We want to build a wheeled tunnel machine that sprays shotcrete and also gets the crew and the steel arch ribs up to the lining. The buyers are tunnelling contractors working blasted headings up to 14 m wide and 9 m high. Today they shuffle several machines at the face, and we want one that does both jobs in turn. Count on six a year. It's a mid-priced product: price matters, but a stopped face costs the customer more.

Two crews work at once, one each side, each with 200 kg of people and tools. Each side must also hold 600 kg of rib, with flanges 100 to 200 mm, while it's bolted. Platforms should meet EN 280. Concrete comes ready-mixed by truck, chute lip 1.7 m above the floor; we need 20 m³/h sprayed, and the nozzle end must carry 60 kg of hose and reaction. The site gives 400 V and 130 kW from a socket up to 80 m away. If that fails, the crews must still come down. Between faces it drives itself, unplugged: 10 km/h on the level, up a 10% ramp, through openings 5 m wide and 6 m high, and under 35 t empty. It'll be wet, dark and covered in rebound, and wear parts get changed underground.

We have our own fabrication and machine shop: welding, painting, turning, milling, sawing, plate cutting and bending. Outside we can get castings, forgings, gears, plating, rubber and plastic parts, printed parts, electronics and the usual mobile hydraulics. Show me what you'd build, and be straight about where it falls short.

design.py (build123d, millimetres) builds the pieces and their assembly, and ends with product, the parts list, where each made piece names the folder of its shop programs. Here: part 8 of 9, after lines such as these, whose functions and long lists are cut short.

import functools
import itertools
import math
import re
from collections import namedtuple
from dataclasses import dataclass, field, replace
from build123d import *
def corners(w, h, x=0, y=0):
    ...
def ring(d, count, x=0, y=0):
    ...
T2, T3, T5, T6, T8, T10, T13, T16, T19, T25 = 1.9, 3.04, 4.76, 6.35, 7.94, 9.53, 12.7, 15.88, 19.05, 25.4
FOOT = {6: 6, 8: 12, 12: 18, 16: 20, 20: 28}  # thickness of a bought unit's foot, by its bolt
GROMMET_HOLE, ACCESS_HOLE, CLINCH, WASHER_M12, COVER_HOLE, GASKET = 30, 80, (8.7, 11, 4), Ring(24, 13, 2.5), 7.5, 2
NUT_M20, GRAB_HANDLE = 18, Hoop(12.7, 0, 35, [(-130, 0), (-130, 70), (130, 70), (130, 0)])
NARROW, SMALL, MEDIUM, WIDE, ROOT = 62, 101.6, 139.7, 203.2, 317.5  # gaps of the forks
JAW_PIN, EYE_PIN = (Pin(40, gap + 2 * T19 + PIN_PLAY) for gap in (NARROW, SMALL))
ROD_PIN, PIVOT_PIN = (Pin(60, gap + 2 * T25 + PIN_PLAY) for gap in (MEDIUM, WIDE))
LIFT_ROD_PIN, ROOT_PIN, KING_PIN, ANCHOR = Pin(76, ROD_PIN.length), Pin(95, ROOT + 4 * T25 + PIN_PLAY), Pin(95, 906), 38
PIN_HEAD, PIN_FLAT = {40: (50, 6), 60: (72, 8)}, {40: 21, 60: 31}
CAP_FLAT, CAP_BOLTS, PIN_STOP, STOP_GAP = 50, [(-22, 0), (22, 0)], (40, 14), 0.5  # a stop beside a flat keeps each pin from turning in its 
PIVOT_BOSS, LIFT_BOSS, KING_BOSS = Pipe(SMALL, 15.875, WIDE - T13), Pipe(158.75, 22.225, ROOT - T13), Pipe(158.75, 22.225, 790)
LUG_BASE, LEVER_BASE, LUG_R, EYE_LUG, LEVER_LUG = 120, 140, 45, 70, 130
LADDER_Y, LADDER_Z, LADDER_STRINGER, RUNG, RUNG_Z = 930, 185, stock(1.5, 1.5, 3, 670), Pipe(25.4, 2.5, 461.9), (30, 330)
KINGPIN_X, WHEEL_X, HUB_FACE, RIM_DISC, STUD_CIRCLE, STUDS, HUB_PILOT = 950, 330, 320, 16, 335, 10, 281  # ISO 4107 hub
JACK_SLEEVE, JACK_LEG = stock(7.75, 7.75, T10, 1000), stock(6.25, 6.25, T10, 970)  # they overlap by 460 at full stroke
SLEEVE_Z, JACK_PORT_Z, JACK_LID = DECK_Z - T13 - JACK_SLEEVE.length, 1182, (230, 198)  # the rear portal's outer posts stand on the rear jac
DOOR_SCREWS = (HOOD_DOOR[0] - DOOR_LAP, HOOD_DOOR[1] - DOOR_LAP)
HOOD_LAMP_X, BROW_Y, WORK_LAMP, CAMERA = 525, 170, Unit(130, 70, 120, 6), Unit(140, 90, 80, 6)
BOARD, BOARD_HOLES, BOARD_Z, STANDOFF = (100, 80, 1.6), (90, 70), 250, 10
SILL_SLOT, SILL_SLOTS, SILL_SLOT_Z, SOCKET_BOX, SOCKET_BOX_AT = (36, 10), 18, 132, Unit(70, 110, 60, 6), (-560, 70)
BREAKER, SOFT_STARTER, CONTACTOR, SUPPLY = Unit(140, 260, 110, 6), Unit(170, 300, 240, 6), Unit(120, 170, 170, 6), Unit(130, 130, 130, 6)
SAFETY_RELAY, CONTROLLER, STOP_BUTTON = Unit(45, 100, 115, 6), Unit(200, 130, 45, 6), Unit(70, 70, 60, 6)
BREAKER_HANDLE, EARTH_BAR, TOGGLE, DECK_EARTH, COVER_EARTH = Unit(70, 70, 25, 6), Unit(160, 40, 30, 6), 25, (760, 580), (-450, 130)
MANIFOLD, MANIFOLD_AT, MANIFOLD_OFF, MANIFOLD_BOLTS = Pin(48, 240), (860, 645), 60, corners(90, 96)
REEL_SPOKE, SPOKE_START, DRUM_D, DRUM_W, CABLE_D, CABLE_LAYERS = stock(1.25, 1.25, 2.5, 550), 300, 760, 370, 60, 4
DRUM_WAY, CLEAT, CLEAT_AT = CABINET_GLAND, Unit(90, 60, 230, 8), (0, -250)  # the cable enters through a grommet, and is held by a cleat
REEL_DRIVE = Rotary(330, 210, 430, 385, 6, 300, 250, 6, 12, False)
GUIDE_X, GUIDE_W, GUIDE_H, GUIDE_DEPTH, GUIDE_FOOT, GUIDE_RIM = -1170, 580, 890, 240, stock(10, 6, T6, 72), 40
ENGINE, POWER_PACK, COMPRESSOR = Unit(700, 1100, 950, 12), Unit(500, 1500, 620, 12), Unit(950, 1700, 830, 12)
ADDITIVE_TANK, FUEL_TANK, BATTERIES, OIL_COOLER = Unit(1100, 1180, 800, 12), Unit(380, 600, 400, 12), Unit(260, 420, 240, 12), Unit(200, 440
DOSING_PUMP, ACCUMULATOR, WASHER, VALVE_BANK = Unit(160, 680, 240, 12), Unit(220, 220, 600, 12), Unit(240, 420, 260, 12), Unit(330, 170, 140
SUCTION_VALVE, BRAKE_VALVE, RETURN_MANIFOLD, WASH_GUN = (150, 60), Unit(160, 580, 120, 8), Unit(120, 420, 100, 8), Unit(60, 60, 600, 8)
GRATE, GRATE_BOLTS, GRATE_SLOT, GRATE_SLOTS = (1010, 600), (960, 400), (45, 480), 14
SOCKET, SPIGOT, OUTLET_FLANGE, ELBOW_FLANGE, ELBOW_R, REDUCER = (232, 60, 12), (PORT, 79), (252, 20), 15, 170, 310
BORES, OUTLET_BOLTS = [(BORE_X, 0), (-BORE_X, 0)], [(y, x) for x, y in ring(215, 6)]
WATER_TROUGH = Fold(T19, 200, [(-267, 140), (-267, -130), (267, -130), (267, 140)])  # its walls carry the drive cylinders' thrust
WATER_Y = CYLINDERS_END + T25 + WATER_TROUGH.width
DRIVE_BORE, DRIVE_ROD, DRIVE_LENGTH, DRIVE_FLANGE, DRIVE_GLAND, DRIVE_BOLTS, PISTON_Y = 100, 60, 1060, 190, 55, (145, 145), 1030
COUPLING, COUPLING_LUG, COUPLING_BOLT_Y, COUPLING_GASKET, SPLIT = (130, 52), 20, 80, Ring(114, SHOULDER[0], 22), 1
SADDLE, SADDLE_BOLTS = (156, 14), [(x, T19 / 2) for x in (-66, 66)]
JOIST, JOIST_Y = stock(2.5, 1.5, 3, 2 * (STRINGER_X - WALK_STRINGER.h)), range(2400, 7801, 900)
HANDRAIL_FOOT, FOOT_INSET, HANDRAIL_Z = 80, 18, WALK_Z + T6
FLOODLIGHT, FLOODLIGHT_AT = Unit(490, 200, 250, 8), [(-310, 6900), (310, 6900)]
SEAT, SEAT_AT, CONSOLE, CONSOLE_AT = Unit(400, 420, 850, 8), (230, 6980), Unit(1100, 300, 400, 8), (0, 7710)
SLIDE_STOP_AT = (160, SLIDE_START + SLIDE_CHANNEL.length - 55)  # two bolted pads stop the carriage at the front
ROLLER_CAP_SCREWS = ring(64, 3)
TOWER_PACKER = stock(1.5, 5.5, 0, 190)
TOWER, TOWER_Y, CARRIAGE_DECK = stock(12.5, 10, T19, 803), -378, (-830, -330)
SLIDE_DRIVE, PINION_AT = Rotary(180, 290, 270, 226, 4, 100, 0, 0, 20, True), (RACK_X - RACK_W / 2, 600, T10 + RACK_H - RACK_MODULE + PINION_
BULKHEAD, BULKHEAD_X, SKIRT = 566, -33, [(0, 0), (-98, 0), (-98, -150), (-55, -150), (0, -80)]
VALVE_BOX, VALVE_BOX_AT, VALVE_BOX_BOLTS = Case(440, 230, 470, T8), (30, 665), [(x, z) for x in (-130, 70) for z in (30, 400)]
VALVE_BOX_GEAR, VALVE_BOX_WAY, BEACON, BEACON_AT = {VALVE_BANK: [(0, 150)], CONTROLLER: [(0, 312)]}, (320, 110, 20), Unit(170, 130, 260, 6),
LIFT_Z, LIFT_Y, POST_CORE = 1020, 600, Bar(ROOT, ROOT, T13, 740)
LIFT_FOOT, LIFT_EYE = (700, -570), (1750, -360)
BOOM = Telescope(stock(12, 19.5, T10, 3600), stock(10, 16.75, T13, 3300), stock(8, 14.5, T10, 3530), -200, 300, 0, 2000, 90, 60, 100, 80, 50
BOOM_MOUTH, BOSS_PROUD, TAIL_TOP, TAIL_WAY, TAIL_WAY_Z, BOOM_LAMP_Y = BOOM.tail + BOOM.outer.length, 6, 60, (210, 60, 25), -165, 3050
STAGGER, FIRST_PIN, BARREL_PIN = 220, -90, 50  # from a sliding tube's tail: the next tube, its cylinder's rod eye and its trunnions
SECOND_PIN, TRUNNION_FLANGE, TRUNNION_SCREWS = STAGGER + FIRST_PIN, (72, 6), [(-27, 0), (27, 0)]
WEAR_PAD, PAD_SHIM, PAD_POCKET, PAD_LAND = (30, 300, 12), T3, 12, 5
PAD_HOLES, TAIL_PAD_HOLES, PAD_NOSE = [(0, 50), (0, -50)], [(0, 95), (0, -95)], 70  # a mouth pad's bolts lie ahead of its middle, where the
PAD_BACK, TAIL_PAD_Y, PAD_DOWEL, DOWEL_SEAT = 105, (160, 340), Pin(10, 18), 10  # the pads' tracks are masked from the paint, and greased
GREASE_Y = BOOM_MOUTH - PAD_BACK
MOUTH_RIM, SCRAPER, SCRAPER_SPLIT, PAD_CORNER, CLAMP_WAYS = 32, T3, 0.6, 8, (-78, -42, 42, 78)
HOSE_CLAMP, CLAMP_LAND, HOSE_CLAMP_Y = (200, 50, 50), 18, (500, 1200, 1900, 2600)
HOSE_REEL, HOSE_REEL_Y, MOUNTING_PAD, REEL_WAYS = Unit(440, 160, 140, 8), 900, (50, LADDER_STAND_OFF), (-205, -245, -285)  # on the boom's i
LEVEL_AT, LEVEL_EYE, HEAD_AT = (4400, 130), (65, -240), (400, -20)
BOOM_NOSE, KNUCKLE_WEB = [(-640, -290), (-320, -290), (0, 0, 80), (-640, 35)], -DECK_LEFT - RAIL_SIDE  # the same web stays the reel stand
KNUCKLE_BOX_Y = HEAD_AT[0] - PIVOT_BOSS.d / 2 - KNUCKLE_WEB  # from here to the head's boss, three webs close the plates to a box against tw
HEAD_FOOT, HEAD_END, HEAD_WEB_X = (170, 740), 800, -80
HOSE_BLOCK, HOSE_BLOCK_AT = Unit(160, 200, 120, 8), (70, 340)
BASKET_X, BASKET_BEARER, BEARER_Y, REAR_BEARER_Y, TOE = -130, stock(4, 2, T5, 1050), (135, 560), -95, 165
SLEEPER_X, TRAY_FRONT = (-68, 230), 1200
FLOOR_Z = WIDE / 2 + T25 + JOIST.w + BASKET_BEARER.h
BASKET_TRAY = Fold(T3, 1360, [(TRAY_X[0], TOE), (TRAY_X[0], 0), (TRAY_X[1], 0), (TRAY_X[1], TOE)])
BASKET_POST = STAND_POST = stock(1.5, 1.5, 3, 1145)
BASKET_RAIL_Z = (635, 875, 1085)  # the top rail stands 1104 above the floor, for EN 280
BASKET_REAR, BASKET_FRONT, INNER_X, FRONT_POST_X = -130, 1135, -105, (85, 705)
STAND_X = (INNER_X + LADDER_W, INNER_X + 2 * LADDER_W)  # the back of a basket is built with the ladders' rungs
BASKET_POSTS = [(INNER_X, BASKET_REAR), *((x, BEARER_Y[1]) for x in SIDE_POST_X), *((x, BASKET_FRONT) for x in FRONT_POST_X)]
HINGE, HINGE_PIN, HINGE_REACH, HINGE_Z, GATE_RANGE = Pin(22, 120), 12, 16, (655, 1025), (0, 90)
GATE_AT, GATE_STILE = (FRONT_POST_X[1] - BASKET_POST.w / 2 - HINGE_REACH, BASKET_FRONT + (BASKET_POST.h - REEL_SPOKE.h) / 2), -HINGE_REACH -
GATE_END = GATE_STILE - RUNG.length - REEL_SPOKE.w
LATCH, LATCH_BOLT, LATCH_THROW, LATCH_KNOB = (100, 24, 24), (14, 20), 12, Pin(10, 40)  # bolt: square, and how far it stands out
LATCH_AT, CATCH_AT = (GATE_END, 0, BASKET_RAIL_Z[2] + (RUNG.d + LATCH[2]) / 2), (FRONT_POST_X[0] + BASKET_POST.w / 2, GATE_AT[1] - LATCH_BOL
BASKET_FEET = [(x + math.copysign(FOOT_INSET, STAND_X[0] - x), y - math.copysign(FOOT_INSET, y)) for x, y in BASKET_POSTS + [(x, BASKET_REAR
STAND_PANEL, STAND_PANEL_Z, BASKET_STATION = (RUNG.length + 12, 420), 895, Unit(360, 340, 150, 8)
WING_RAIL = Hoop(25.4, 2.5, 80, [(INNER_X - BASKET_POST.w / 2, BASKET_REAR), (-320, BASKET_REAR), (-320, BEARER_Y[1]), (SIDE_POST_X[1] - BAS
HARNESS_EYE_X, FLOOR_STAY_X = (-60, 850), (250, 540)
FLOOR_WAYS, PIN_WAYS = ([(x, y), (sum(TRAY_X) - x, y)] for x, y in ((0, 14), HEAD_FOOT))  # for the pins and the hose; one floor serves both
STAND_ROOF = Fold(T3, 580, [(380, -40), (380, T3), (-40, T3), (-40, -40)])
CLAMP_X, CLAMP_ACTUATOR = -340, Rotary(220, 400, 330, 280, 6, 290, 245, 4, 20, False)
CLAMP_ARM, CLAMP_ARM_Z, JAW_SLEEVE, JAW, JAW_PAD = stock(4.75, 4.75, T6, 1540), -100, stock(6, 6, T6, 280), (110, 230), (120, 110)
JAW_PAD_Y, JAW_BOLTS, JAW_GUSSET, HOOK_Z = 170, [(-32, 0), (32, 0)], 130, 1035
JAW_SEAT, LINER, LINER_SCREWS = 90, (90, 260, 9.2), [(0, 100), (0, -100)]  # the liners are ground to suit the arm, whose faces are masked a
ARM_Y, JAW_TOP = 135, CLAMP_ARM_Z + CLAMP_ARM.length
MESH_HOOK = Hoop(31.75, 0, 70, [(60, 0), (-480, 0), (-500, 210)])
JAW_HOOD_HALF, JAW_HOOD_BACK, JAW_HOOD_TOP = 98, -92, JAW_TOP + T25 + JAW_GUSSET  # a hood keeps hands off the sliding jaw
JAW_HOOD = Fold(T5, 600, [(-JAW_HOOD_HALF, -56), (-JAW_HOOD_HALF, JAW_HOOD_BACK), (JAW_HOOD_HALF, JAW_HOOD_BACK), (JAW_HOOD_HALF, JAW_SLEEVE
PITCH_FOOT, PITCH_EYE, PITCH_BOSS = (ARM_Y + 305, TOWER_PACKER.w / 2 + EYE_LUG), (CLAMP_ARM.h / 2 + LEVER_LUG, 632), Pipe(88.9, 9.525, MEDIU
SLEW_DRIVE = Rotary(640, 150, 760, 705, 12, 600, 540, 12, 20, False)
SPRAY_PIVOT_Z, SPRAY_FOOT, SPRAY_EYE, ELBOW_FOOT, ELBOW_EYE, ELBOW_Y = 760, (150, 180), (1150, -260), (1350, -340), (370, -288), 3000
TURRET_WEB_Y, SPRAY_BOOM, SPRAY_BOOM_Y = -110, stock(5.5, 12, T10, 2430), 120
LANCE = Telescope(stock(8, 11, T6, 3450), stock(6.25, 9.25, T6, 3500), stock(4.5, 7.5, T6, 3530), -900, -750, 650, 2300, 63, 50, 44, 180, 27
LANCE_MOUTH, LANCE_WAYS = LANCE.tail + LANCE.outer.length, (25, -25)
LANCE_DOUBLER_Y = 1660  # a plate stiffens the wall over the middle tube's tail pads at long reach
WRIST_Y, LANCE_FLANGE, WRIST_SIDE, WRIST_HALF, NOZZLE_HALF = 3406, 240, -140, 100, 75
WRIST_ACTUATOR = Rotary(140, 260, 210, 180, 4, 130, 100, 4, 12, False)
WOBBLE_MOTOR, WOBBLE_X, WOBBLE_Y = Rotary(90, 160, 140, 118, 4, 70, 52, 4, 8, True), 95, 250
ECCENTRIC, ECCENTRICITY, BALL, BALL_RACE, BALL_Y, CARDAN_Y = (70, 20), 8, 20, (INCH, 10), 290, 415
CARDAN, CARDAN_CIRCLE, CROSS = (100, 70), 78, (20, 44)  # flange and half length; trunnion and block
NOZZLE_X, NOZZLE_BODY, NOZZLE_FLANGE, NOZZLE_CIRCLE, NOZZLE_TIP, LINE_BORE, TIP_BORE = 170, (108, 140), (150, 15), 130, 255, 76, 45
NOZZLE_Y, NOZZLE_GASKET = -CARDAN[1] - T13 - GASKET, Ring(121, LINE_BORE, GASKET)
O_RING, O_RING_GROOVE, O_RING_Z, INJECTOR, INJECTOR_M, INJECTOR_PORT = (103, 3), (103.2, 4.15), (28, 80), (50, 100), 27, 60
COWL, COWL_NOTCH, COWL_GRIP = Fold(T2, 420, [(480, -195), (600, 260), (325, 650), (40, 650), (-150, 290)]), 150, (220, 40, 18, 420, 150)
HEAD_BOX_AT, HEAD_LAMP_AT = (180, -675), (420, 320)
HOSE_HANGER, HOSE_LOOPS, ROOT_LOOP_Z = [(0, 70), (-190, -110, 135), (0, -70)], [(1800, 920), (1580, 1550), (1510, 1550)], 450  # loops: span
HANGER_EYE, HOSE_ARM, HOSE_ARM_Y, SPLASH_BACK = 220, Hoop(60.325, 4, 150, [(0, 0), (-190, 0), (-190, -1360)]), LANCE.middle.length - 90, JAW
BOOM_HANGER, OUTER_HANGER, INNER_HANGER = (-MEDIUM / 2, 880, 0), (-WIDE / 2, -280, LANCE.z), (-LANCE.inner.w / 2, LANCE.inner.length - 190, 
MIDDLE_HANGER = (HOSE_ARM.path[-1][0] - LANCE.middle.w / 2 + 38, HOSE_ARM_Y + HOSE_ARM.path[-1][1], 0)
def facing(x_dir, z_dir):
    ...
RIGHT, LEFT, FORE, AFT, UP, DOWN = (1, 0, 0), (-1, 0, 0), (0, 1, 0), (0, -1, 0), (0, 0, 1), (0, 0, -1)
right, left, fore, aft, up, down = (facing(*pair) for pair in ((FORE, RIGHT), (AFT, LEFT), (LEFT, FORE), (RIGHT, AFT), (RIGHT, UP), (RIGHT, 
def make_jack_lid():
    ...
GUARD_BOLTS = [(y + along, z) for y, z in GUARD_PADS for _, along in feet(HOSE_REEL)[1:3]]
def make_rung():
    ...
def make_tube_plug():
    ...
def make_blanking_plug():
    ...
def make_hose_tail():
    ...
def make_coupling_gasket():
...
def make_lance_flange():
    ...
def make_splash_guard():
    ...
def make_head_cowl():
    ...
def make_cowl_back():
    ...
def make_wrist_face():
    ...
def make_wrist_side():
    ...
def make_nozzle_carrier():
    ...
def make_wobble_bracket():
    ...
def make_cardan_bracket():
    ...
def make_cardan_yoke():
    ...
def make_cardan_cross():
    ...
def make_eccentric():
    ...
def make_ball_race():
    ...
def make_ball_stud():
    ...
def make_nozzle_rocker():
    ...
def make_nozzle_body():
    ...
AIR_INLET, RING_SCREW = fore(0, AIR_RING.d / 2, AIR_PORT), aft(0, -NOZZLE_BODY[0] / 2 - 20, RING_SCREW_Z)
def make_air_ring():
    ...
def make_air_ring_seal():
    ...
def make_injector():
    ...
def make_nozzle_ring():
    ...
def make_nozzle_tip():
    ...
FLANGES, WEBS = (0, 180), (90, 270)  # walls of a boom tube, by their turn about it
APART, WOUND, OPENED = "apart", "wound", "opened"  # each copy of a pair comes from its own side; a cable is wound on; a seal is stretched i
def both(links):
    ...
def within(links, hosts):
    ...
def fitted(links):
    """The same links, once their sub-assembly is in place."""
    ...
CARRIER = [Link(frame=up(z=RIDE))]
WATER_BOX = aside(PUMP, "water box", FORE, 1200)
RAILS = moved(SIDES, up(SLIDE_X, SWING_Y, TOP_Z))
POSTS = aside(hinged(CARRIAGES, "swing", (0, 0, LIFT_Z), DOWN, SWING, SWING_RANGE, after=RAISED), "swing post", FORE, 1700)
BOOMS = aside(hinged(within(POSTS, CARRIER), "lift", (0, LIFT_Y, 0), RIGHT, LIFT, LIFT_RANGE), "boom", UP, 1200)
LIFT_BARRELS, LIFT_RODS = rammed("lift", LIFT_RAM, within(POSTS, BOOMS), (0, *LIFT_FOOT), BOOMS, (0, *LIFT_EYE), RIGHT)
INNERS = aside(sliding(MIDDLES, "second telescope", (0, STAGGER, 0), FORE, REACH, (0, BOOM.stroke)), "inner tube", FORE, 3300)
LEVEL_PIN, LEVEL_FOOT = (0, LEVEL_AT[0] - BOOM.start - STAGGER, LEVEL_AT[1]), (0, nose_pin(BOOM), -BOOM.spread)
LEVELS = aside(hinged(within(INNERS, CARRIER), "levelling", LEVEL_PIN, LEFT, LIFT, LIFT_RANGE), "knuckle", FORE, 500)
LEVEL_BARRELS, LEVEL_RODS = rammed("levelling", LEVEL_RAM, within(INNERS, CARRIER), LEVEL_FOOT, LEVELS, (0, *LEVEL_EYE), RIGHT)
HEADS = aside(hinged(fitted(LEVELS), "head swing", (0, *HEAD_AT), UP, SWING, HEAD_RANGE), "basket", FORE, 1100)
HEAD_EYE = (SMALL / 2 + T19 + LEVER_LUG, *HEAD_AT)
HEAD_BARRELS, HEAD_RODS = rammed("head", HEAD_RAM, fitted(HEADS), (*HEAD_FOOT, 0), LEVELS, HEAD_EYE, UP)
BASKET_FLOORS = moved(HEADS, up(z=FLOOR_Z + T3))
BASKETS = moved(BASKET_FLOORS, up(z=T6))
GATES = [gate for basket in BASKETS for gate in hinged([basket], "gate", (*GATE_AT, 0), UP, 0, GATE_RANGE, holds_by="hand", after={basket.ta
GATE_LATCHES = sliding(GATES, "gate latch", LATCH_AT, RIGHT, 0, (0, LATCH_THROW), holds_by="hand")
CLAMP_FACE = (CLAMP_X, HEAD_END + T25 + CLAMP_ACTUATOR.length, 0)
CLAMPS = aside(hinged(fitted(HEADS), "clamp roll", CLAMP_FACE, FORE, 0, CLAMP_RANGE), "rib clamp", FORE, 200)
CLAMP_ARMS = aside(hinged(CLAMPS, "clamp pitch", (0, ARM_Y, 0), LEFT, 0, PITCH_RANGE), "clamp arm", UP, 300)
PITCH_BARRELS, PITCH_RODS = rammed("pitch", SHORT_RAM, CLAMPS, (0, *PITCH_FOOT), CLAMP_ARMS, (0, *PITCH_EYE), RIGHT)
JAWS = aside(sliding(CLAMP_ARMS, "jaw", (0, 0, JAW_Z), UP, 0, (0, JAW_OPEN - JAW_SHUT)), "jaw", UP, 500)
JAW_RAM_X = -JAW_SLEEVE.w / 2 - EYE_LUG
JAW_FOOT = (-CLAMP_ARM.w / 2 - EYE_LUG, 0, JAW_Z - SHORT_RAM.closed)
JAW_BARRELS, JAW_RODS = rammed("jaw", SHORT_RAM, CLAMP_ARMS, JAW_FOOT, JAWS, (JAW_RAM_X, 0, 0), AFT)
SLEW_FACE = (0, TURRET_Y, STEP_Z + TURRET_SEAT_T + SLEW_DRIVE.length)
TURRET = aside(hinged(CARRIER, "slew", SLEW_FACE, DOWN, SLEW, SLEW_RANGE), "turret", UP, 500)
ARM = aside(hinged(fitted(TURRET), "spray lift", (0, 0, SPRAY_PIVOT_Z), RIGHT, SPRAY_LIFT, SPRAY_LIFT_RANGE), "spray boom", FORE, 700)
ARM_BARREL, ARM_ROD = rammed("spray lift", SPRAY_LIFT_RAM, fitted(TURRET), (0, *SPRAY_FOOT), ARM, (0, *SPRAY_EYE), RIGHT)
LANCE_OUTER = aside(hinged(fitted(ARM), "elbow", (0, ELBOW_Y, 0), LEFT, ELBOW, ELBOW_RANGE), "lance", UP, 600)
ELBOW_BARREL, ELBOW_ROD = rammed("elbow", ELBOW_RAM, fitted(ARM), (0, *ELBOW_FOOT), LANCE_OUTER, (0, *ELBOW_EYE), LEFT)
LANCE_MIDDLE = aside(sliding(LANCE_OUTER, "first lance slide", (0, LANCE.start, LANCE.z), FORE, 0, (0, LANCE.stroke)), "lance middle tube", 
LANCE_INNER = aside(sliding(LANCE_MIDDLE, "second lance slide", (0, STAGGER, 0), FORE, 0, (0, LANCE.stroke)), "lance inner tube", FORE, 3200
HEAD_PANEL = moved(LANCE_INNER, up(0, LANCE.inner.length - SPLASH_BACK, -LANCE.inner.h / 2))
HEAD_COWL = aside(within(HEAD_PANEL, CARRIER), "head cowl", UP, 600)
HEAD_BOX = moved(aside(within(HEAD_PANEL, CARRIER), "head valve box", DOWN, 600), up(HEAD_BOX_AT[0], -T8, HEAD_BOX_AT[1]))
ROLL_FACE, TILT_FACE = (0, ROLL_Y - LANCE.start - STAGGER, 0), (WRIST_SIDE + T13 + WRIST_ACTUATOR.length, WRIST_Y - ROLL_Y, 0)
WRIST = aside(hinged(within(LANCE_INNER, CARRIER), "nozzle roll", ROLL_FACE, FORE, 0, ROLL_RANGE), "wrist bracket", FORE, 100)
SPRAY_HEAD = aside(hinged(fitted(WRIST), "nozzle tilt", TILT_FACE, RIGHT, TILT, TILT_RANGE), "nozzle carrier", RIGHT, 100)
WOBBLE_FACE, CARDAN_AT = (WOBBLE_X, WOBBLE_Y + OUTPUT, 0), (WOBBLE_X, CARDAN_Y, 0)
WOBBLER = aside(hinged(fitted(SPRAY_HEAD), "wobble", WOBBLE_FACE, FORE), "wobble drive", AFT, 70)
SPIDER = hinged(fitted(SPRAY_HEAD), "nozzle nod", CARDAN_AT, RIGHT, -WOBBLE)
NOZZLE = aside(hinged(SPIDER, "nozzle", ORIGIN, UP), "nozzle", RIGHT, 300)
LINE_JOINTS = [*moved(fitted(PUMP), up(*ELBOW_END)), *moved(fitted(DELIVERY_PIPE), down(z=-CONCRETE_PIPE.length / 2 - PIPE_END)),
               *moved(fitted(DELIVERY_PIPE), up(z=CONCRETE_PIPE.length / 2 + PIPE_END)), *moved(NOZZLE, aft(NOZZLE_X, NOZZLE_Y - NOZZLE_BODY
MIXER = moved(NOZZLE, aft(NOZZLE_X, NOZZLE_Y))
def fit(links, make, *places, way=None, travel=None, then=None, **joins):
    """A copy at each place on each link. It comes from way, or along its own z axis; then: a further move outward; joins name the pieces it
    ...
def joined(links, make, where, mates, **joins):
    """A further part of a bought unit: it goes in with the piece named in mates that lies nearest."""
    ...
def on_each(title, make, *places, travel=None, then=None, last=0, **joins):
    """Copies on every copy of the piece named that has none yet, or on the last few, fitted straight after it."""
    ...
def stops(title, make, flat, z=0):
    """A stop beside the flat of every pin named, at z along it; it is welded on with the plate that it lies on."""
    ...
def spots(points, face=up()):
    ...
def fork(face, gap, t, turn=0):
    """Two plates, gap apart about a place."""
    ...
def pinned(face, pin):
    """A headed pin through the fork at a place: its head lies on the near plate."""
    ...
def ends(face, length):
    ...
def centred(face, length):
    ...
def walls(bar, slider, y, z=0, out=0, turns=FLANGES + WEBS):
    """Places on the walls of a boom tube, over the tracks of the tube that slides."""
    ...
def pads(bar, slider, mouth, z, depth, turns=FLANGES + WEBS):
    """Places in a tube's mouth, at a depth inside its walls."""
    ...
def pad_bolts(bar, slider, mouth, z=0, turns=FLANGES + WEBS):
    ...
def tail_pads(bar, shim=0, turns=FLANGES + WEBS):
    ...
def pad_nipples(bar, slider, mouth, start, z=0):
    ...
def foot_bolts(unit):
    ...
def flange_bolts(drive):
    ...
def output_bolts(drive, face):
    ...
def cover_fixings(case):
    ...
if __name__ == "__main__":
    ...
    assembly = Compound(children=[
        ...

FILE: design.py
        *fit(BOOMS, make_grease_nipple, *pad_nipples(BOOM.outer, BOOM.middle, BOOM_MOUTH, BOOM.start), walls(BOOM.outer, BOOM.middle, GREASE_Y, turns=WEBS)[1]),  # Grease nipple
        *fit(BOOMS, make_blanking_plug, *spots(gun_holes(BOOM), up(z=BOOM.z + BOOM.outer.h / 2)), press="Boom top"),  # Blanking plug
        *fit(LIFT_BARRELS, make_lift_cylinder_barrel, way=DOWN),  # Lift cylinder barrel
        *joined(LIFT_RODS, make_lift_cylinder_rod, up(), "Lift cylinder barrel"),  # Lift cylinder rod
        *fit(BOOMS, make_lift_rod_pin, right(0, *LIFT_EYE)),  # Lift rod pin
        *fit(within(POSTS, CARRIER), make_root_pin, right(0, LIFT_Y), right(0, *LIFT_FOOT)),  # Root pin
        # Knuckles, baskets and rib clamps
        *fit(LEVEL_BARRELS, make_level_cylinder_barrel, way=FORE),  # Level cylinder barrel
        *joined(LEVEL_RODS, make_level_cylinder_rod, up(), "Level cylinder barrel"),  # Level cylinder rod
        *fit(within(INNERS, CARRIER), make_anchor_pin, right(*LEVEL_FOOT)),  # Anchor pin
        *fit(LEVELS, make_pivot_boss, centred(right(), PIVOT_BOSS.length)),  # Pivot boss
        *fit(LEVELS, make_knuckle_plate, *fork(right(), SMALL, T19), way=APART, travel=50, weld="Pivot boss"),  # Knuckle plate
        *fit(LEVELS, make_pivot_boss, centred(up(0, *HEAD_AT), PIVOT_BOSS.length), weld="Knuckle plate"),  # Pivot boss
        *fit(LEVELS, make_knuckle_web, *fork(up(0, KNUCKLE_BOX_Y + KNUCKLE_WEB / 2, HEAD_AT[1]), KNUCKLE_WEB - T19, T19), way=APART, weld="Knuckle plate, Pivot boss"),  # Knuckle web
        *fit(LEVELS, make_knuckle_web, aft(0, KNUCKLE_BOX_Y, HEAD_AT[1]), way=UP, travel=WIDE, weld="Knuckle plate, Knuckle web"),  # Knuckle web
        *fit(LEVELS, make_lever_lug, *fork(up(*HEAD_EYE), SMALL, T19, -90), way=RIGHT, weld="Knuckle plate"),  # Lever lug
        *fit(LEVELS, make_pivot_bush, *ends(right(), PIVOT_BOSS.length), *ends(up(0, *HEAD_AT), PIVOT_BOSS.length), press="Pivot boss"),  # Pivot bush
        *fit(within(INNERS, CARRIER), make_pivot_pin, pinned(right(*LEVEL_PIN), PIVOT_PIN)),  # Pivot pin
        *fit(HEAD_BARRELS, make_head_cylinder_barrel, way=UP),  # Head cylinder barrel
        *joined(HEAD_RODS, make_head_cylinder_rod, up(), "Head cylinder barrel"),  # Head cylinder rod
        *fit(fitted(LEVELS), make_eye_pin, pinned(right(0, *LEVEL_EYE), EYE_PIN), pinned(up(*HEAD_EYE), EYE_PIN)),  # Eye pin
        *fit(HEADS, make_bulkhead, right(HEAD_WEB_X, HEAD_END - BULKHEAD / 2)),  # Bulkhead
        *fit(HEADS, make_head_plate, *fork(up(), WIDE, T25), way=APART, weld="Bulkhead"),  # Head plate
        *fit(HEADS, make_head_front, aft(CLAMP_X, HEAD_END + T25), way=FORE, weld="Head plate"),  # Head front
        *fit(HEADS, make_walkway_joist, *[fore(x, REAR_BEARER_Y - BASKET_BEARER.w / 2, WIDE / 2 + T25 + JOIST.w / 2) * Rot(0, 0, 90) for x in SLEEPER_X], way=UP, weld="Head plate"),  # Walkway joist
        *fit(HEADS, make_basket_bearer, *[right(BASKET_X, y, FLOOR_Z - BASKET_BEARER.h / 2) for y in (REAR_BEARER_Y, *BEARER_Y)], way=UP, weld="Walkway joist"),  # Basket bearer

        *fit(HEADS, make_reel_spoke, *[fore(x, BEARER_Y[1] + BASKET_BEARER.w / 2, FLOOR_Z - REEL_SPOKE.h / 2) for x in FRONT_POST_X + FLOOR_STAY_X], way=UP, weld="Basket bearer"),  # Reel spoke
        *fit(HEADS, make_basket_floor, aft(0, TRAY_FRONT, FLOOR_Z), way=UP, weld="Basket bearer, Reel spoke"),  # Basket floor
        *fit(BASKET_FLOORS, make_eye_lug, *[centred(right(x, BEARER_Y[0], EYE_LUG), T19) for x in HARNESS_EYE_X], way=UP, weld="Basket floor"),  # Eye lug
        *fit(BASKET_FLOORS, make_handrail_foot, *spots(BASKET_FEET), weld="Basket floor"),  # Handrail foot
        *fit(BASKETS, make_station_post, *spots(BASKET_POSTS), weld="Handrail foot"),  # Station post
        *fit(BASKETS, make_station_post, *[up(x, BASKET_REAR) for x in STAND_X], weld="Handrail foot"),  # Station post
        *fit(HEADS, make_toe_board, *fork(aft(0, TRAY_FRONT - BASKET_TRAY.width / 2, FLOOR_Z), BASKET_TRAY.width, T3), way=APART, weld="Basket floor"),  # Toe board
        *fit(BASKETS, make_basket_rail, *[face(STAND_X[0], 0, z) for z in BASKET_RAIL_Z for face in (up, facing(LEFT, DOWN))], way=UP, travel=800, weld="Station post"),  # Basket rail
        *fit(BASKETS, make_wing_rail, *[up(z=z + WING_RAIL.d + 1) for z in BASKET_RAIL_Z], way=LEFT, weld="Station post"),  # Wing rail
        *fit(BASKETS, make_rung, *[right(INNER_X + BASKET_POST.w / 2, BASKET_REAR, z) for z in BASKET_RAIL_Z], way=AFT, weld="Station post"),  # Rung
        *fit(BASKETS, make_rung, *[right(STAND_X[0] + STAND_POST.w / 2, BASKET_REAR, z) for z in BASKET_RAIL_Z[::2]], way=AFT, weld="Station post"),  # Rung
        *fit(BASKETS, make_station_panel, fore(sum(STAND_X) / 2, BASKET_REAR + STAND_POST.h / 2, STAND_PANEL_Z), weld="Station post"),  # Station panel
        *fit(BASKETS, make_mounting_pad, aft(sum(STAND_X) / 2, BASKET_REAR + STAND_POST.h / 2, STAND_PANEL_Z), weld="Station panel"),  # Mounting pad
        *fit(BASKETS, make_station_roof, centred(right(sum(STAND_X) / 2, BASKET_REAR, STAND_POST.length), STAND_ROOF.width), way=UP, weld="Station post"),  # Station roof
        *fit(BASKETS, make_gate_hinge_pin, *[up(*GATE_AT, z) for z in HINGE_Z], way=LEFT, weld="Station post"),  # Gate hinge pin
        *joined(GATES, make_gate_hinge_barrel, up(z=HINGE_Z[0]), "Gate hinge pin"),  # Gate hinge barrel
        *joined(GATES, make_gate_hinge_barrel, up(z=HINGE_Z[1]), "Gate hinge pin"),  # Gate hinge barrel
        *fit(GATES, make_reel_spoke, down(GATE_STILE + REEL_SPOKE.w / 2, 0, BASKET_RAIL_Z[2] + RUNG.d / 2), way=LEFT, weld="Gate hinge barrel"),  # Reel spoke
        *fit(GATES, make_rung, *[left(GATE_STILE, 0, z) for z in BASKET_RAIL_Z], way=AFT, weld="Reel spoke"),  # Rung
        *fit(GATES, make_reel_spoke, down(GATE_END + REEL_SPOKE.w / 2, 0, BASKET_RAIL_Z[2] + RUNG.d / 2), way=AFT, weld="Rung"),  # Reel spoke
        *fit(GATES, make_gate_latch_case, up(*LATCH_AT), way=AFT, weld="Rung, Reel spoke"),  # Gate latch case
        *joined(GATE_LATCHES, make_gate_latch_bolt, up(), "Gate latch case"),  # Gate latch bolt
        *fit(BASKETS, make_handrail_foot, *[fore(CATCH_AT[0] + REEL_SPOKE.w / 2, BASKET_FRONT + BASKET_POST.h / 2, z - HANDRAIL_FOOT / 2) for z in HINGE_Z], weld="Station post"),  # Handrail foot
        *fit(BASKETS, make_pin_stop, aft(*CATCH_AT, LATCH_AT[2] + LATCH_BOLT[0] / 2 - PIN_STOP[0] / 2) * Rot(0, 0, -90), weld="Station post"),  # Pin stop
        *fit(BASKETS, make_tube_plug, *spots(BASKET_POSTS, up(z=BASKET_POST.length)), press="Station post"),  # Tube plug
        *fit(BASKETS, make_basket_station, fore(sum(STAND_X) / 2, BASKET_REAR + STAND_POST.h / 2 + T8, STAND_PANEL_Z), travel=500),  # Basket station
        *fit(HEADS, make_hose_block, down(*HOSE_BLOCK_AT, -WIDE / 2 - T25)),  # Hose block
        *fit(fitted(HEADS), make_pivot_pin, pinned(up(), PIVOT_PIN), pinned(up(*HEAD_FOOT), PIVOT_PIN), travel=400),  # Pivot pin
        *fit(fitted(BASKET_FLOORS), make_blanking_plug, *spots(PIN_WAYS), press="Basket floor"),  # Blanking plug
        *fit(fitted(BASKET_FLOORS), make_cable_entry, *spots(FLOOR_WAYS), press="Basket floor"),  # Cable entry
        *fit(fitted(HEADS), make_clamp_actuator_case, fore(*CLAMP_FACE)),  # Clamp actuator case
        *joined(CLAMPS, make_clamp_actuator_output, fore(), "Clamp actuator case"),  # Clamp actuator output
        *fit(CLAMPS, make_clamp_foot, fore()),  # Clamp foot
        *fit(CLAMPS, make_pitch_cheek, *fork(right(), MEDIUM, T25), way=FORE, weld="Clamp foot"),  # Pitch cheek
        *fit(CLAMPS, make_tower_packer, centred(fore(0, PITCH_FOOT[0] - 15), TOWER_PACKER.length) * Rot(0, 0, 90), way=UP, weld="Pitch cheek"),  # Tower packer
        *fit(CLAMPS, make_eye_lug, *fork(right(0, *PITCH_FOOT), NARROW, T19), way=UP, weld="Tower packer"),  # Eye lug
        *fit(CLAMP_ARMS, make_clamp_arm, up(z=CLAMP_ARM_Z)),  # Clamp arm
        *fit(CLAMP_ARMS, make_pitch_boss, centred(right(), PITCH_BOSS.length) * Rot(0, 0, 180), weld="Clamp arm"),  # Pitch boss
        *fit(CLAMP_ARMS, make_lever_lug, *fork(right(0, *PITCH_EYE), NARROW, T19, -90), way=FORE, weld="Clamp arm"),  # Lever lug
        *fit(CLAMP_ARMS, make_eye_lug, *fork(aft(*JAW_FOOT), NARROW, T19, 90), way=LEFT, weld="Clamp arm"),  # Eye lug
        *fit(JAWS, make_clamp_sleeve, up(z=-JAW_SEAT)),  # Clamp sleeve
        *fit(JAWS, make_eye_lug, *fork(aft(JAW_RAM_X), NARROW, T19, 90), way=LEFT, weld="Clamp sleeve"),  # Eye lug
        *fit(JAWS, make_sliding_jaw, up(0, JAW_SLEEVE.h / 2, JAW_SEAT - T25), weld="Clamp sleeve"),  # Sliding jaw
        *fit(JAWS, make_jaw_gusset, *fork(right(0, JAW_SLEEVE.h / 2, JAW_SEAT - T25), JAW[0] - 2 * T19, T19), way=DOWN, weld="Clamp sleeve, Sliding jaw"),  # Jaw gusset
        *fit(JAWS, make_jaw_liner, *[Rot(0, 0, a) * aft(0, JAW_SLEEVE.h / 2 - JAW_SLEEVE.wall, JAW_SLEEVE.length / 2 - JAW_SEAT) for a in FLANGES + WEBS], way=UP, travel=JAW_SLEEVE.length),  # Jaw liner
        *fit(CLAMP_ARMS, make_fixed_jaw, up(0, JAW_SLEEVE.h / 2, JAW_TOP), weld="Clamp arm"),  # Fixed jaw
        *fit(CLAMP_ARMS, make_jaw_gusset, *[right(-T19 / 2, CLAMP_ARM.h / 2, JAW_TOP + T25) * Rot(0, 0, a) for a in (90, 180)], way=UP, weld="Fixed jaw"),  # Jaw gusset
        *fit(CLAMP_ARMS, make_jaw_hood, up(z=JAW_HOOD_TOP - JAW_HOOD.width), way=AFT, weld="Fixed jaw"),  # Jaw hood
        *fit(CLAMP_ARMS, make_jack_lid, up(0, JAW_HOOD_BACK + JACK_LID[1] / 2, JAW_HOOD_TOP) * Rot(0, 0, 90), weld="Jaw hood, Jaw gusset"),  # Jack lid
        *fit(CLAMP_ARMS, make_mesh_hook, aft(0, JAW_HOOD_BACK - MESH_HOOK.d / 2, HOOK_Z), weld="Jaw hood"),  # Mesh hook
        *fit(CLAMP_ARMS, make_pivot_bush, *ends(right(), PITCH_BOSS.length), press="Pitch boss"),  # Pivot bush
        *fit(CLAMP_ARMS, make_jaw_pad, down(0, JAW_SLEEVE.h / 2 + JAW_PAD_Y, JAW_TOP), way=FORE),  # Jaw pad
        *fit(fitted(JAWS), make_jaw_pad, up(0, JAW_SLEEVE.h / 2 + JAW_PAD_Y, JAW_SEAT), way=FORE),  # Jaw pad
        *fit(PITCH_BARRELS, make_short_cylinder_barrel, way=DOWN, travel=200),  # Short cylinder barrel
        *joined(PITCH_RODS, make_short_cylinder_rod, up(), "Short cylinder barrel"),  # Short cylinder rod
        *fit(JAW_BARRELS, make_short_cylinder_barrel),  # Short cylinder barrel
        *joined(JAW_RODS, make_short_cylinder_rod, up(), "Short cylinder barrel"),  # Short cylinder rod
        *fit(CLAMP_ARMS, make_jaw_pin, pinned(fore(*JAW_FOOT), JAW_PIN)),  # Jaw pin
        *fit(fitted(JAWS), make_jaw_pin, pinned(fore(JAW_RAM_X), JAW_PIN)),  # Jaw pin
        *fit(CLAMPS, make_rod_pin, pinned(right(0, ARM_Y), ROD_PIN)),  # Rod pin
        *fit(CLAMPS, make_jaw_pin, pinned(right(0, *PITCH_FOOT), JAW_PIN)),  # Jaw pin
        *fit(fitted(CLAMP_ARMS), make_jaw_pin, pinned(right(0, *PITCH_EYE) * Rot(0, 0, 90), JAW_PIN)),  # Jaw pin
        *fit(fitted(CLAMPS), make_bolt_m20x50, *output_bolts(CLAMP_ACTUATOR, fore(0, T25))),  # Bolt M20x50
        # Spray arm
        *fit(CARRIER, make_slewing_drive_case, up(*SLEW_FACE) * Rot(0, 0, 180)),  # Slewing drive case
        *joined(TURRET, make_slewing_drive_ring, up(), "Slewing drive case"),  # Slewing drive ring
        *fit(TURRET, make_turret_base),  # Turret base
        *fit(TURRET, make_turret_cheek, *fork(right(), WIDE, T25), way=UP, weld="Turret base"),  # Turret cheek
        *fit(TURRET, make_bulkhead, aft(0, TURRET_WEB_Y, T25 + BULKHEAD / 2) * Rot(0, 0, 90), weld="Turret base, Turret cheek"),  # Bulkhead
        *fit(fitted(TURRET), make_bolt_m20x50, *output_bolts(SLEW_DRIVE, up(z=T25))),  # Bolt M20x50
        *fit(ARM_BARREL, make_spray_lift_cylinder_barrel, way=FORE, travel=300),  # Spray lift cylinder barrel
        *joined(ARM_ROD, make_spray_lift_cylinder_rod, up(), "Spray lift cylinder barrel"),  # Spray lift cylinder rod
        *fit(fitted(TURRET), make_pivot_pin, pinned(right(0, *SPRAY_FOOT), PIVOT_PIN)),  # Pivot pin
        *fit(ARM, make_spray_boom, fore(0, SPRAY_BOOM_Y)),  # Spray boom
        *fit(ARM, make_spray_boom_end, *fork(right(), MEDIUM, T19), *fork(left(0, ELBOW_Y), MEDIUM, T19), way=APART, weld="Spray boom"),  # Spray boom end
        *fit(ARM, make_spray_boom_lug, *fork(right(), MEDIUM, T25), way=APART, weld="Spray boom"),  # Spray boom lug
        *fit(ARM, make_pivot_boss, *[centred(right(0, y), PIVOT_BOSS.length) for y in (0, ELBOW_Y)], weld="Spray boom end"),  # Pivot boss
        *fit(ARM, make_hose_hanger, aft(*BOOM_HANGER), way=LEFT, weld="Spray boom"),  # Hose hanger
        *fit(ARM, make_pivot_bush, *ends(right(), PIVOT_BOSS.length), *ends(right(0, ELBOW_Y), PIVOT_BOSS.length), press="Pivot boss"),  # Pivot bush
        *fit(fitted(TURRET), make_pivot_pin, pinned(right(0, 0, SPRAY_PIVOT_Z), PIVOT_PIN)),  # Pivot pin
        *fit(LANCE_OUTER, make_lance_outer_tube, fore(0, LANCE.tail, LANCE.z)),  # Lance outer tube
        *fit(LANCE_OUTER, make_lance_tail, aft(0, LANCE.tail, LANCE.z), weld="Lance outer tube"),  # Lance tail
        *fit(LANCE_OUTER, make_lance_collar, fore(0, LANCE_MOUTH - T19, LANCE.z), weld="Lance outer tube"),  # Lance collar
        *fit(LANCE_OUTER, make_bulkhead, up(0, LANCE_DOUBLER_Y, LANCE.z + LANCE.outer.h / 2) * Rot(0, 0, 90), weld="Lance outer tube"),  # Bulkhead
        *fit(LANCE_OUTER, make_lance_cheek, *fork(right(), WIDE, T25), way=APART, weld="Lance outer tube"),  # Lance cheek
        *fit(LANCE_OUTER, make_hose_hanger, aft(*OUTER_HANGER), way=LEFT, weld="Lance outer tube"),  # Hose hanger
        *fit(LANCE_OUTER, make_grommet, *[aft(x, LANCE.tail - T6, LANCE.z) for x in LANCE_WAYS], press="Lance tail"),  # Grommet
        *fit(LANCE_MIDDLE, make_lance_middle_tube, fore()),  # Lance middle tube
        *fit(LANCE_MIDDLE, make_lance_middle_collar, fore(0, LANCE.middle.length - T19), weld="Lance middle tube"),  # Lance middle collar
        *fit(LANCE_MIDDLE, make_hose_arm, up(-LANCE.middle.w / 2, HOSE_ARM_Y), way=LEFT, weld="Lance middle tube"),  # Hose arm
        *fit(LANCE_MIDDLE, make_hose_hanger, aft(*MIDDLE_HANGER), weld="Hose arm"),  # Hose hanger
        *fit(LANCE_INNER, make_lance_inner_tube, fore()),  # Lance inner tube
        *fit(HEAD_PANEL, make_splash_guard, aft(), way=FORE, travel=SPLASH_BACK + 20, weld="Lance inner tube"),  # Splash guard
        *fit(LANCE_INNER, make_lance_flange, fore(0, LANCE.inner.length), weld="Lance inner tube"),  # Lance flange
        *fit(HEAD_PANEL, make_jaw_gusset, *fork(right(), NARROW - T13, T19), way=DOWN, weld="Lance inner tube, Splash guard"),  # Jaw gusset
        *fit(LANCE_INNER, make_hose_hanger, aft(*INNER_HANGER), way=LEFT, weld="Lance inner tube"),  # Hose hanger
        *fit(LANCE_INNER, make_pad_shim, *tail_pads(LANCE.inner)),  # Pad shim
        *fit(LANCE_INNER, make_wear_pad, *tail_pads(LANCE.inner, PAD_SHIM)),  # Wear pad
        *on_each("Wear pad", make_pad_dowel, up(z=-DOWEL_SEAT), travel=25, last=8 * len(LANCE_INNER), press="Wear pad"),  # Pad dowel
        *fit(within(LANCE_MIDDLE, LANCE_INNER), make_wear_pad, *pads(LANCE.middle, LANCE.inner, LANCE.middle.length, 0, PAD_SHIM + WEAR_PAD[2])),  # Wear pad
        *fit(within(LANCE_MIDDLE, LANCE_INNER), make_pad_shim, *pads(LANCE.middle, LANCE.inner, LANCE.middle.length, 0, PAD_SHIM)),  # Pad shim
        *fit(LANCE_INNER, make_lance_second_cylinder_barrel, up(z=LANCE.spread), way=AFT, travel=LANCE.inner.length),  # Lance second cylinder barrel
        *joined(LANCE_MIDDLE, make_lance_second_cylinder_rod, up(0, SECOND_PIN, LANCE.spread), "Lance second cylinder barrel"),  # Lance second cylinder rod
        *fit(LANCE_INNER, make_lance_trunnion_pin, *ends(right(0, BARREL_PIN, LANCE.spread), LANCE.inner.w)),  # Lance trunnion pin
        *fit(LANCE_MIDDLE, make_lance_first_cylinder_barrel, up(z=-LANCE.spread), way=AFT),  # Lance first cylinder barrel
        *joined(LANCE_OUTER, make_lance_first_cylinder_rod, up(0, LANCE.start + FIRST_PIN, LANCE.z - LANCE.spread), "Lance first cylinder barrel"),  # Lance first cylinder rod
        *fit(LANCE_MIDDLE, make_lance_trunnion_pin, *ends(right(0, BARREL_PIN, -LANCE.spread), LANCE.middle.w)),  # Lance trunnion pin
        *fit(LANCE_MIDDLE, make_jack_foot_pin, right(0, SECOND_PIN, LANCE.spread)),  # Jack foot pin
        *fit(LANCE_MIDDLE, make_grease_nipple, *pad_nipples(LANCE.middle, LANCE.inner, LANCE.middle.length, STAGGER)),  # Grease nipple
        *fit(LANCE_MIDDLE, make_bolt_m8x20, *pad_bolts(LANCE.middle, LANCE.inner, LANCE.middle.length)),  # Bolt M8x20
        *fit(both(LANCE_MIDDLE), make_lance_middle_scraper, aft(0, LANCE.middle.length + SCRAPER), way=RIGHT),  # Lance middle scraper
        *fit(LANCE_MIDDLE, make_bolt_m8x20, *spots(scraper_bolts(LANCE.middle), fore(0, LANCE.middle.length + SCRAPER))),  # Bolt M8x20
        *fit(fitted(LANCE_INNER), make_lance_inner_pin, right(0, nose_pin(LANCE), LANCE.spread)),  # Lance inner pin
        *fit(LANCE_MIDDLE, make_pad_shim, *tail_pads(LANCE.middle)),  # Pad shim
        *fit(LANCE_MIDDLE, make_wear_pad, *tail_pads(LANCE.middle, PAD_SHIM)),  # Wear pad
        *on_each("Wear pad", make_pad_dowel, up(z=-DOWEL_SEAT), travel=25, last=8 * len(LANCE_MIDDLE), press="Wear pad"),  # Pad dowel
        *fit(within(LANCE_OUTER, LANCE_MIDDLE), make_wear_pad, *pads(LANCE.outer, LANCE.middle, LANCE_MOUTH, LANCE.z, PAD_SHIM + WEAR_PAD[2])),  # Wear pad
        *fit(within(LANCE_OUTER, LANCE_MIDDLE), make_pad_shim, *pads(LANCE.outer, LANCE.middle, LANCE_MOUTH, LANCE.z, PAD_SHIM)),  # Pad shim
        *fit(LANCE_OUTER, make_anchor_pin, right(0, LANCE.start + FIRST_PIN, LANCE.z - LANCE.spread)),  # Anchor pin
        *fit(LANCE_OUTER, make_bolt_m8x20, *pad_bolts(LANCE.outer, LANCE.middle, LANCE_MOUTH, LANCE.z)),  # Bolt M8x20
        *fit(both(LANCE_OUTER), make_lance_scraper, aft(0, LANCE_MOUTH + SCRAPER, LANCE.z), way=RIGHT, travel=90),  # Lance scraper
        *fit(LANCE_OUTER, make_bolt_m8x20, *spots(scraper_bolts(LANCE.outer), fore(0, LANCE_MOUTH + SCRAPER, LANCE.z))),  # Bolt M8x20
        *fit(LANCE_OUTER, make_grease_nipple, *pad_nipples(LANCE.outer, LANCE.middle, LANCE_MOUTH, LANCE.start, LANCE.z)),  # Grease nipple
        *fit(LANCE_OUTER, make_blanking_plug, *spots(gun_holes(LANCE), up(z=LANCE.z + LANCE.outer.h / 2)), press="Lance outer tube"),  # Blanking plug
        *fit(fitted(LANCE_OUTER), make_pivot_pin, pinned(right(), PIVOT_PIN)),  # Pivot pin
        *fit(ELBOW_BARREL, make_elbow_cylinder_barrel, way=UP),  # Elbow cylinder barrel
        *joined(ELBOW_ROD, make_elbow_cylinder_rod, up(), "Elbow cylinder barrel"),  # Elbow cylinder rod
        *fit(fitted(ARM), make_rod_pin, pinned(right(0, *SPRAY_EYE), ROD_PIN), pinned(right(0, *ELBOW_FOOT), ROD_PIN)),  # Rod pin
        *fit(fitted(LANCE_OUTER), make_pivot_pin, pinned(right(0, *ELBOW_EYE), PIVOT_PIN)),  # Pivot pin
        # Wrist and nozzle
        *fit(HEAD_BOX, make_valve_box_floor, up(z=-VALVE_BOX.wall)),  # Valve box floor
        *fit(HEAD_BOX, make_valve_box_body, weld="Valve box floor"),  # Valve box body
        *fit(HEAD_BOX, make_valve_box_roof, up(z=VALVE_BOX.h), weld="Valve box body"),  # Valve box roof
        *fit(fitted(HEAD_BOX), make_bolt_m12x20, *spots(VALVE_BOX_BOLTS, aft(0, -VALVE_BOX.wall)), travel=VALVE_BOX.depth + 30),  # Bolt M12x20
        *fit(fitted(HEAD_BOX), make_valve_bank, *spots(VALVE_BOX_GEAR[VALVE_BANK], aft(0, -VALVE_BOX.wall)), travel=2 * VALVE_BOX.depth),  # Valve bank
        *fit(fitted(HEAD_BOX), make_controller, *spots(VALVE_BOX_GEAR[CONTROLLER], aft(0, -VALVE_BOX.wall)), travel=2 * VALVE_BOX.depth),  # Controller
        *fit(fitted(HEAD_BOX), make_valve_box_cover, up(z=1), way=AFT, travel=100),  # Valve box cover
        *fit(fitted(HEAD_BOX), make_screw_m6x12, *cover_fixings(VALVE_BOX)),  # Screw M6x12
        *fit(HEAD_COWL, make_head_cowl, aft(0, -T8), weld="Splash guard"),  # Head cowl
        *fit(HEAD_COWL, make_cowl_back, aft(0, -T8 - COWL.width), weld="Head cowl"),  # Cowl back
        *fit(within(HEAD_PANEL, CARRIER), make_work_lamp, fore(HEAD_LAMP_AT[0], 0, HEAD_LAMP_AT[1])),  # Work lamp
        *fit(within(LANCE_INNER, CARRIER), make_wrist_actuator_case, fore(*ROLL_FACE)),  # Wrist actuator case
        *joined(WRIST, make_wrist_actuator_output, fore(), "Wrist actuator case"),  # Wrist actuator output
        *fit(WRIST, make_wrist_face, aft(0, T13)),  # Wrist face
        *fit(WRIST, make_wrist_side, right(WRIST_SIDE, TILT_FACE[1]), way=FORE, weld="Wrist face"),  # Wrist side
        *fit(fitted(WRIST), make_bolt_m12x30, *output_bolts(WRIST_ACTUATOR, fore(0, T13))),  # Bolt M12x30
        *fit(fitted(WRIST), make_wrist_actuator_case, right(*TILT_FACE)),  # Wrist actuator case
        *joined(SPRAY_HEAD, make_wrist_actuator_output, right(), "Wrist actuator case"),  # Wrist actuator output
        *fit(SPRAY_HEAD, make_nozzle_carrier, right()),  # Nozzle carrier
        *fit(SPRAY_HEAD, make_wobble_bracket, aft(WOBBLE_X, WOBBLE_Y + T13), way=RIGHT, weld="Nozzle carrier"),  # Wobble bracket
        *fit(SPRAY_HEAD, make_cardan_bracket, aft(WOBBLE_X, CARDAN_Y + CARDAN[1] + T13), way=RIGHT, weld="Nozzle carrier"),  # Cardan bracket
        *fit(fitted(SPRAY_HEAD), make_bolt_m12x30, *output_bolts(WRIST_ACTUATOR, right(T13))),  # Bolt M12x30
        *fit(NOZZLE, make_nozzle_rocker, aft(0, -CARDAN[1])),  # Nozzle rocker
        *fit(NOZZLE, make_ball_stud, aft(0, -CARDAN[1] - T13)),  # Ball stud
        *joined(WOBBLER, make_ball_race, fore(0, BALL_Y - WOBBLE_FACE[1], ECCENTRICITY), "Ball stud"),  # Ball race
        *fit(NOZZLE, make_cardan_yoke, aft() * Rot(0, 0, 90), way=FORE),  # Cardan yoke
        *joined(SPIDER, make_cardan_cross, aft(), "Cardan yoke"),  # Cardan cross
        *joined(SPRAY_HEAD, make_cardan_yoke, fore(*CARDAN_AT), "Cardan yoke"),  # Cardan yoke
        *fit(NOZZLE, make_bolt_m8x25, *spots(ring(CARDAN_CIRCLE, 4), aft(0, -CARDAN[1] - T13))),  # Bolt M8x25
        *fit(NOZZLE, make_nozzle_gasket, aft(NOZZLE_X, NOZZLE_Y + GASKET)),  # Nozzle gasket
        *fit(NOZZLE, make_nozzle_body, aft(NOZZLE_X, NOZZLE_Y)),  # Nozzle body
        *fit(MIXER, make_air_ring_seal, *[up(z=z) for z in O_RING_Z], way=OPENED),  # Air ring seal
        *fit(MIXER, make_air_ring, travel=NOZZLE_BODY[1]),  # Air ring
        *fit(MIXER, make_bolt_m8x20, RING_SCREW),  # Bolt M8x20
        *fit(MIXER, make_injector, AIR_INLET),  # Injector
        *fit(LINE_JOINTS, make_coupling_gasket, centred(up(), COUPLING_GASKET.t)),  # Coupling gasket
        *fit(LINE_JOINTS, make_hose_tail),  # Hose tail
        *fit(LINE_JOINTS, make_hose_coupling, way=RIGHT, clamp="Hose tail, Outlet elbow, Pipe end, Nozzle body"),  # Hose coupling
        *fit(LINE_JOINTS, make_hose_coupling, Rot(0, 0, 180), way=LEFT, clamp="Hose tail, Outlet elbow, Pipe end, Nozzle body"),  # Hose coupling

        *fit(LINE_JOINTS, make_bolt_m12x40, *[Rot(0, 0, a) * right(SPLIT + COUPLING_LUG, COUPLING_BOLT_Y) for a in (0, 180)]),  # Bolt M12x40
        *fit(NOZZLE, make_nozzle_tip, fore(NOZZLE_X, -CARDAN[1])),  # Nozzle tip
        *fit(fitted(SPRAY_HEAD), make_bolt_m8x25, *spots(ring(CARDAN_CIRCLE, 4), fore(WOBBLE_X, CARDAN_Y + CARDAN[1] + T13))),  # Bolt M8x25
        *fit(within(SPRAY_HEAD, WOBBLER), make_wobble_motor_case, fore(*WOBBLE_FACE)),  # Wobble motor case
        *joined(WOBBLER, make_wobble_motor_output, fore(), "Wobble motor case"),  # Wobble motor output
        *fit(WOBBLER, make_eccentric, fore(), press="Ball race"),  # Eccentric
        # Pin stops
        *stops("Jaw pin", make_pin_stop, PIN_FLAT[JAW_PIN.d]),  # Pin stop
        *stops("Eye pin", make_pin_stop, PIN_FLAT[EYE_PIN.d]),  # Pin stop
        *stops("Rod pin", make_pin_stop, PIN_FLAT[ROD_PIN.d]),  # Pin stop
        *stops("Pivot pin", make_pin_stop, PIN_FLAT[PIVOT_PIN.d]),  # Pin stop
        *stops("Lift rod pin", make_pin_stop, CAP_FLAT, MEDIUM / 2 + T25),  # Pin stop
        *stops("Root pin", make_pin_stop, CAP_FLAT, ROOT / 2 + 2 * T25),  # Pin stop
        *stops("King pin", make_pin_stop, CAP_FLAT, TOWER.length / 2 + 2 * T25),  # Pin stop
        # Caps and screws: each goes in straight after the piece that it holds
        *on_each("Jaw pin", make_small_pin_cap, down(z=-JAW_PIN.length)),  # Small pin cap
        *on_each("Eye pin", make_small_pin_cap, down(z=-EYE_PIN.length)),  # Small pin cap
        *on_each("Boom anchor pin", make_small_pin_cap, *ends(up(), anchor(BOOM.outer).length)),  # Small pin cap
        *on_each("Boom middle pin", make_small_pin_cap, *ends(up(), anchor(BOOM.middle).length)),  # Small pin cap
        *on_each("Anchor pin", make_small_pin_cap, *ends(up(), anchor(BOOM.inner).length)),  # Small pin cap
        *on_each("Jack top pin", make_small_pin_cap, *ends(up(), anchor(JACK_SLEEVE).length)),  # Small pin cap
        *on_each("Jack foot pin", make_small_pin_cap, *ends(up(), anchor(JACK_LEG).length)),  # Small pin cap
        *on_each("Lance inner pin", make_small_pin_cap, *ends(up(), anchor(LANCE.inner).length)),  # Small pin cap
        *on_each("Lift rod pin", make_root_pin_cap, *ends(up(), LIFT_ROD_PIN.length)),  # Root pin cap
        *on_each("Rod pin", make_large_pin_cap, down(z=-ROD_PIN.length)),  # Large pin cap
        *on_each("Pivot pin", make_large_pin_cap, down(z=-PIVOT_PIN.length)),  # Large pin cap
        *on_each("Root pin", make_root_pin_cap, *ends(up(), ROOT_PIN.length)),  # Root pin cap
        *on_each("King pin", make_root_pin_cap, *ends(up(), KING_PIN.length)),  # Root pin cap
        *on_each("Root pin cap", make_bolt_m16x40, *spots(CAP_BOLTS, up(z=T13))),  # Bolt M16x40
        *on_each("Pivot boss", make_grease_nipple, grease_point(PIVOT_BOSS)),  # Grease nipple
        *on_each("Pitch boss", make_grease_nipple, grease_point(PITCH_BOSS), travel=70),  # Grease nipple
        *on_each("Lift boss", make_grease_nipple, grease_point(LIFT_BOSS)),  # Grease nipple
        *on_each("King boss", make_grease_nipple, grease_point(KING_BOSS), travel=120),  # Grease nipple
        *on_each("Pad dowel", make_screw_m6x16, *spots(TAIL_PAD_HOLES, up(z=DOWEL_SEAT + PAD_LAND)), travel=25),  # Screw M6x16
        *on_each("Boom trunnion pin", make_screw_m6x12, *spots(TRUNNION_SCREWS, up(z=TRUNNION_FLANGE[1]))),  # Screw M6x12
        *on_each("Lance trunnion pin", make_screw_m6x12, *spots(TRUNNION_SCREWS, up(z=TRUNNION_FLANGE[1]))),  # Screw M6x12
        *on_each("Hose hanger", make_hanger_grommet, up(*HOSE_HANGER[1][:2], T10), press="Hose hanger"),  # Hanger grommet
        *on_each("Small pin cap", make_bolt_m12x20, up(z=T6), travel=24),  # Bolt M12x20
        *on_each("Large pin cap", make_bolt_m16x40, up(z=T10)),  # Bolt M16x40
        *on_each("Roller cap", make_screw_m6x12, *spots(ROLLER_CAP_SCREWS, up(z=T3))),  # Screw M6x12
        *on_each("Wheel rim", make_bolt_m20x50, *spots(ring(STUD_CIRCLE, STUDS), up(z=HUB_FACE - WHEEL_X + RIM_DISC))),  # Bolt M20x50
        *on_each("Upright roller", make_bolt_m12x30, down(z=-T10), up(z=GUIDE_H + T10)),  # Bolt M12x30
        *on_each("Cross roller", make_bolt_m12x30, down(z=-T10), up(z=GUIDE_W + T10)),  # Bolt M12x30
        *on_each("Outlet elbow", make_bolt_m16x55, *spots(OUTLET_BOLTS, up(z=ELBOW_FLANGE)), travel=60),  # Bolt M16x55
        *on_each("Pipe saddle", make_bolt_m8x30, *spots(SADDLE_BOLTS, fore(0, SADDLE[1]))),  # Bolt M8x30
        *on_each("Hopper grate", make_bolt_m12x30, *spots(corners(*GRATE_BOLTS), up(z=T13))),  # Bolt M12x30
        *on_each("Pump cylinder barrel", make_bolt_m16x40, *spots(corners(*DRIVE_BOLTS), up(z=FOOT[16]))),  # Bolt M16x40
        *fit(within(WATER_BOX, CARRIER), make_drain_plug, down(0, WATER_Y - WATER_TROUGH.width / 2, WATER_TROUGH.path[1][1] - NUT_M20)),  # Drain plug
        *on_each("Hood door", make_screw_m6x12, *spots(corners(*DOOR_SCREWS), up(z=T2))),  # Screw M6x12
        *on_each("Service socket", make_screw_m6x12, *foot_bolts(SOCKET_BOX)),  # Screw M6x12
        *on_each("Relay board", make_screw_m3x6, *spots(corners(*BOARD_HOLES), up(z=BOARD[2]))),  # Screw M3x6
        *on_each("Hose clamp", make_bolt_m12x30, up(z=CLAMP_LAND)),  # Bolt M12x30
        *on_each("Jaw pad", make_bolt_m12x40, *spots(JAW_BOLTS, down(z=-T25))),  # Bolt M12x40
        *fit(both(RAILS), make_jaw_pad, up(*SLIDE_STOP_AT, T10)),  # Jaw pad
        *on_each("Jaw pad", make_bolt_m12x30, *spots(JAW_BOLTS, down(z=-T10))),  # Bolt M12x30
        *on_each("Jaw liner", make_screw_m6x12, *spots(LINER_SCREWS, down(z=-JAW_SLEEVE.wall))),  # Screw M6x12
        *on_each("Nozzle tip", make_nozzle_ring, up(z=NOZZLE_FLANGE[1]), travel=NOZZLE_TIP),  # Nozzle ring
        *on_each("Nozzle ring", make_bolt_m8x45, *spots(ring(NOZZLE_CIRCLE, 4), up(z=T3))),  # Bolt M8x45
        *on_each("Eccentric", make_bolt_m8x30, *output_bolts(WOBBLE_MOTOR, up(z=ECCENTRIC[1]))),  # Bolt M8x30
        *on_each("Slewing drive case", make_bolt_m20x50, *flange_bolts(SLEW_DRIVE)),  # Bolt M20x50
        *on_each("Clamp actuator case", make_bolt_m20x50, *flange_bolts(CLAMP_ACTUATOR)),  # Bolt M20x50
        *on_each("Reel drive case", make_bolt_m12x30, *flange_bolts(REEL_DRIVE)),  # Bolt M12x30
        *on_each("Wrist actuator case", make_bolt_m12x30, *flange_bolts(WRIST_ACTUATOR)),  # Bolt M12x30
        *on_each("Slide drive case", make_bolt_m20x50, *flange_bolts(SLIDE_DRIVE)),  # Bolt M20x50
        *on_each("Wobble motor case", make_bolt_m8x20, *flange_bolts(WOBBLE_MOTOR)),  # Bolt M8x20
        *on_each("Diesel engine", make_bolt_m12x30, *foot_bolts(ENGINE)),  # Bolt M12x30
        *on_each("Pressure washer pump", make_bolt_m12x30, *foot_bolts(WASHER)),  # Bolt M12x30
        *on_each("Power pack", make_bolt_m12x30, *foot_bolts(POWER_PACK)),  # Bolt M12x30
        *on_each("Screw compressor", make_bolt_m12x30, *foot_bolts(COMPRESSOR)),  # Bolt M12x30
        *on_each("Accelerator tank", make_bolt_m12x30, *foot_bolts(ADDITIVE_TANK)),  # Bolt M12x30
        *on_each("Fuel tank", make_bolt_m12x30, *foot_bolts(FUEL_TANK)),  # Bolt M12x30
        *on_each("Dosing pump", make_bolt_m12x30, *foot_bolts(DOSING_PUMP)),  # Bolt M12x30
        *on_each("Accumulator", make_bolt_m12x30, *foot_bolts(ACCUMULATOR), travel=ACCUMULATOR.h + 40),  # Bolt M12x30
        *on_each("Battery pair", make_bolt_m12x30, *foot_bolts(BATTERIES)),  # Bolt M12x30
        *on_each("Oil cooler", make_bolt_m12x30, *foot_bolts(OIL_COOLER), travel=OIL_COOLER.h + 40),  # Bolt M12x30
        *on_each("Side guard", make_bolt_m8x20, *spots(GUARD_BOLTS, up(z=T3))),  # Bolt M8x20
        *on_each("Water manifold", make_bolt_m8x20, *spots(MANIFOLD_BOLTS, up(z=FOOT[8]))),  # Bolt M8x20
        *on_each("Valve bank", make_bolt_m8x20, *foot_bolts(VALVE_BANK)),  # Bolt M8x20
        *on_each("Hose block", make_bolt_m8x20, *foot_bolts(HOSE_BLOCK)),  # Bolt M8x20
        *on_each("Cable cleat", make_bolt_m8x20, *foot_bolts(CLEAT), then=(0, -CLEAT_AT[1], DRUM_W + 100)),  # Bolt M8x20
        *on_each("Brake valve", make_bolt_m8x20, *foot_bolts(BRAKE_VALVE)),  # Bolt M8x20
        *on_each("Return manifold", make_bolt_m8x20, *foot_bolts(RETURN_MANIFOLD)),  # Bolt M8x20
        *on_each("Wash gun", make_bolt_m8x20, *foot_bolts(WASH_GUN), travel=WASH_GUN.h + 40),  # Bolt M8x20
        *on_each("Hose reel", make_bolt_m8x20, *foot_bolts(HOSE_REEL)),  # Bolt M8x20
        *on_each("Floodlight", make_bolt_m8x25, *foot_bolts(FLOODLIGHT)),  # Bolt M8x25
        *on_each("Driver seat", make_bolt_m8x25, *foot_bolts(SEAT)),  # Bolt M8x25
        *on_each("Control console", make_bolt_m8x25, *foot_bolts(CONSOLE), travel=1200),  # Bolt M8x25
        *on_each("Basket station", make_bolt_m8x20, *foot_bolts(BASKET_STATION)),  # Bolt M8x20
        *on_each("Work lamp", make_screw_m6x12, *foot_bolts(WORK_LAMP)),  # Screw M6x12
        *on_each("Rear camera", make_screw_m6x16, *foot_bolts(CAMERA)),  # Screw M6x16
        *on_each("Breaker handle", make_screw_m6x16, *foot_bolts(BREAKER_HANDLE)),  # Screw M6x16
        *on_each("Earth bar", make_screw_m6x12, *foot_bolts(EARTH_BAR)),  # Screw M6x12
        *on_each("Main breaker", make_screw_m6x12, *foot_bolts(BREAKER)),  # Screw M6x12
        *on_each("Contactor", make_screw_m6x12, *foot_bolts(CONTACTOR)),  # Screw M6x12
        *on_each("Soft starter", make_screw_m6x12, *foot_bolts(SOFT_STARTER)),  # Screw M6x12
        *on_each("Power supply", make_screw_m6x12, *foot_bolts(SUPPLY)),  # Screw M6x12
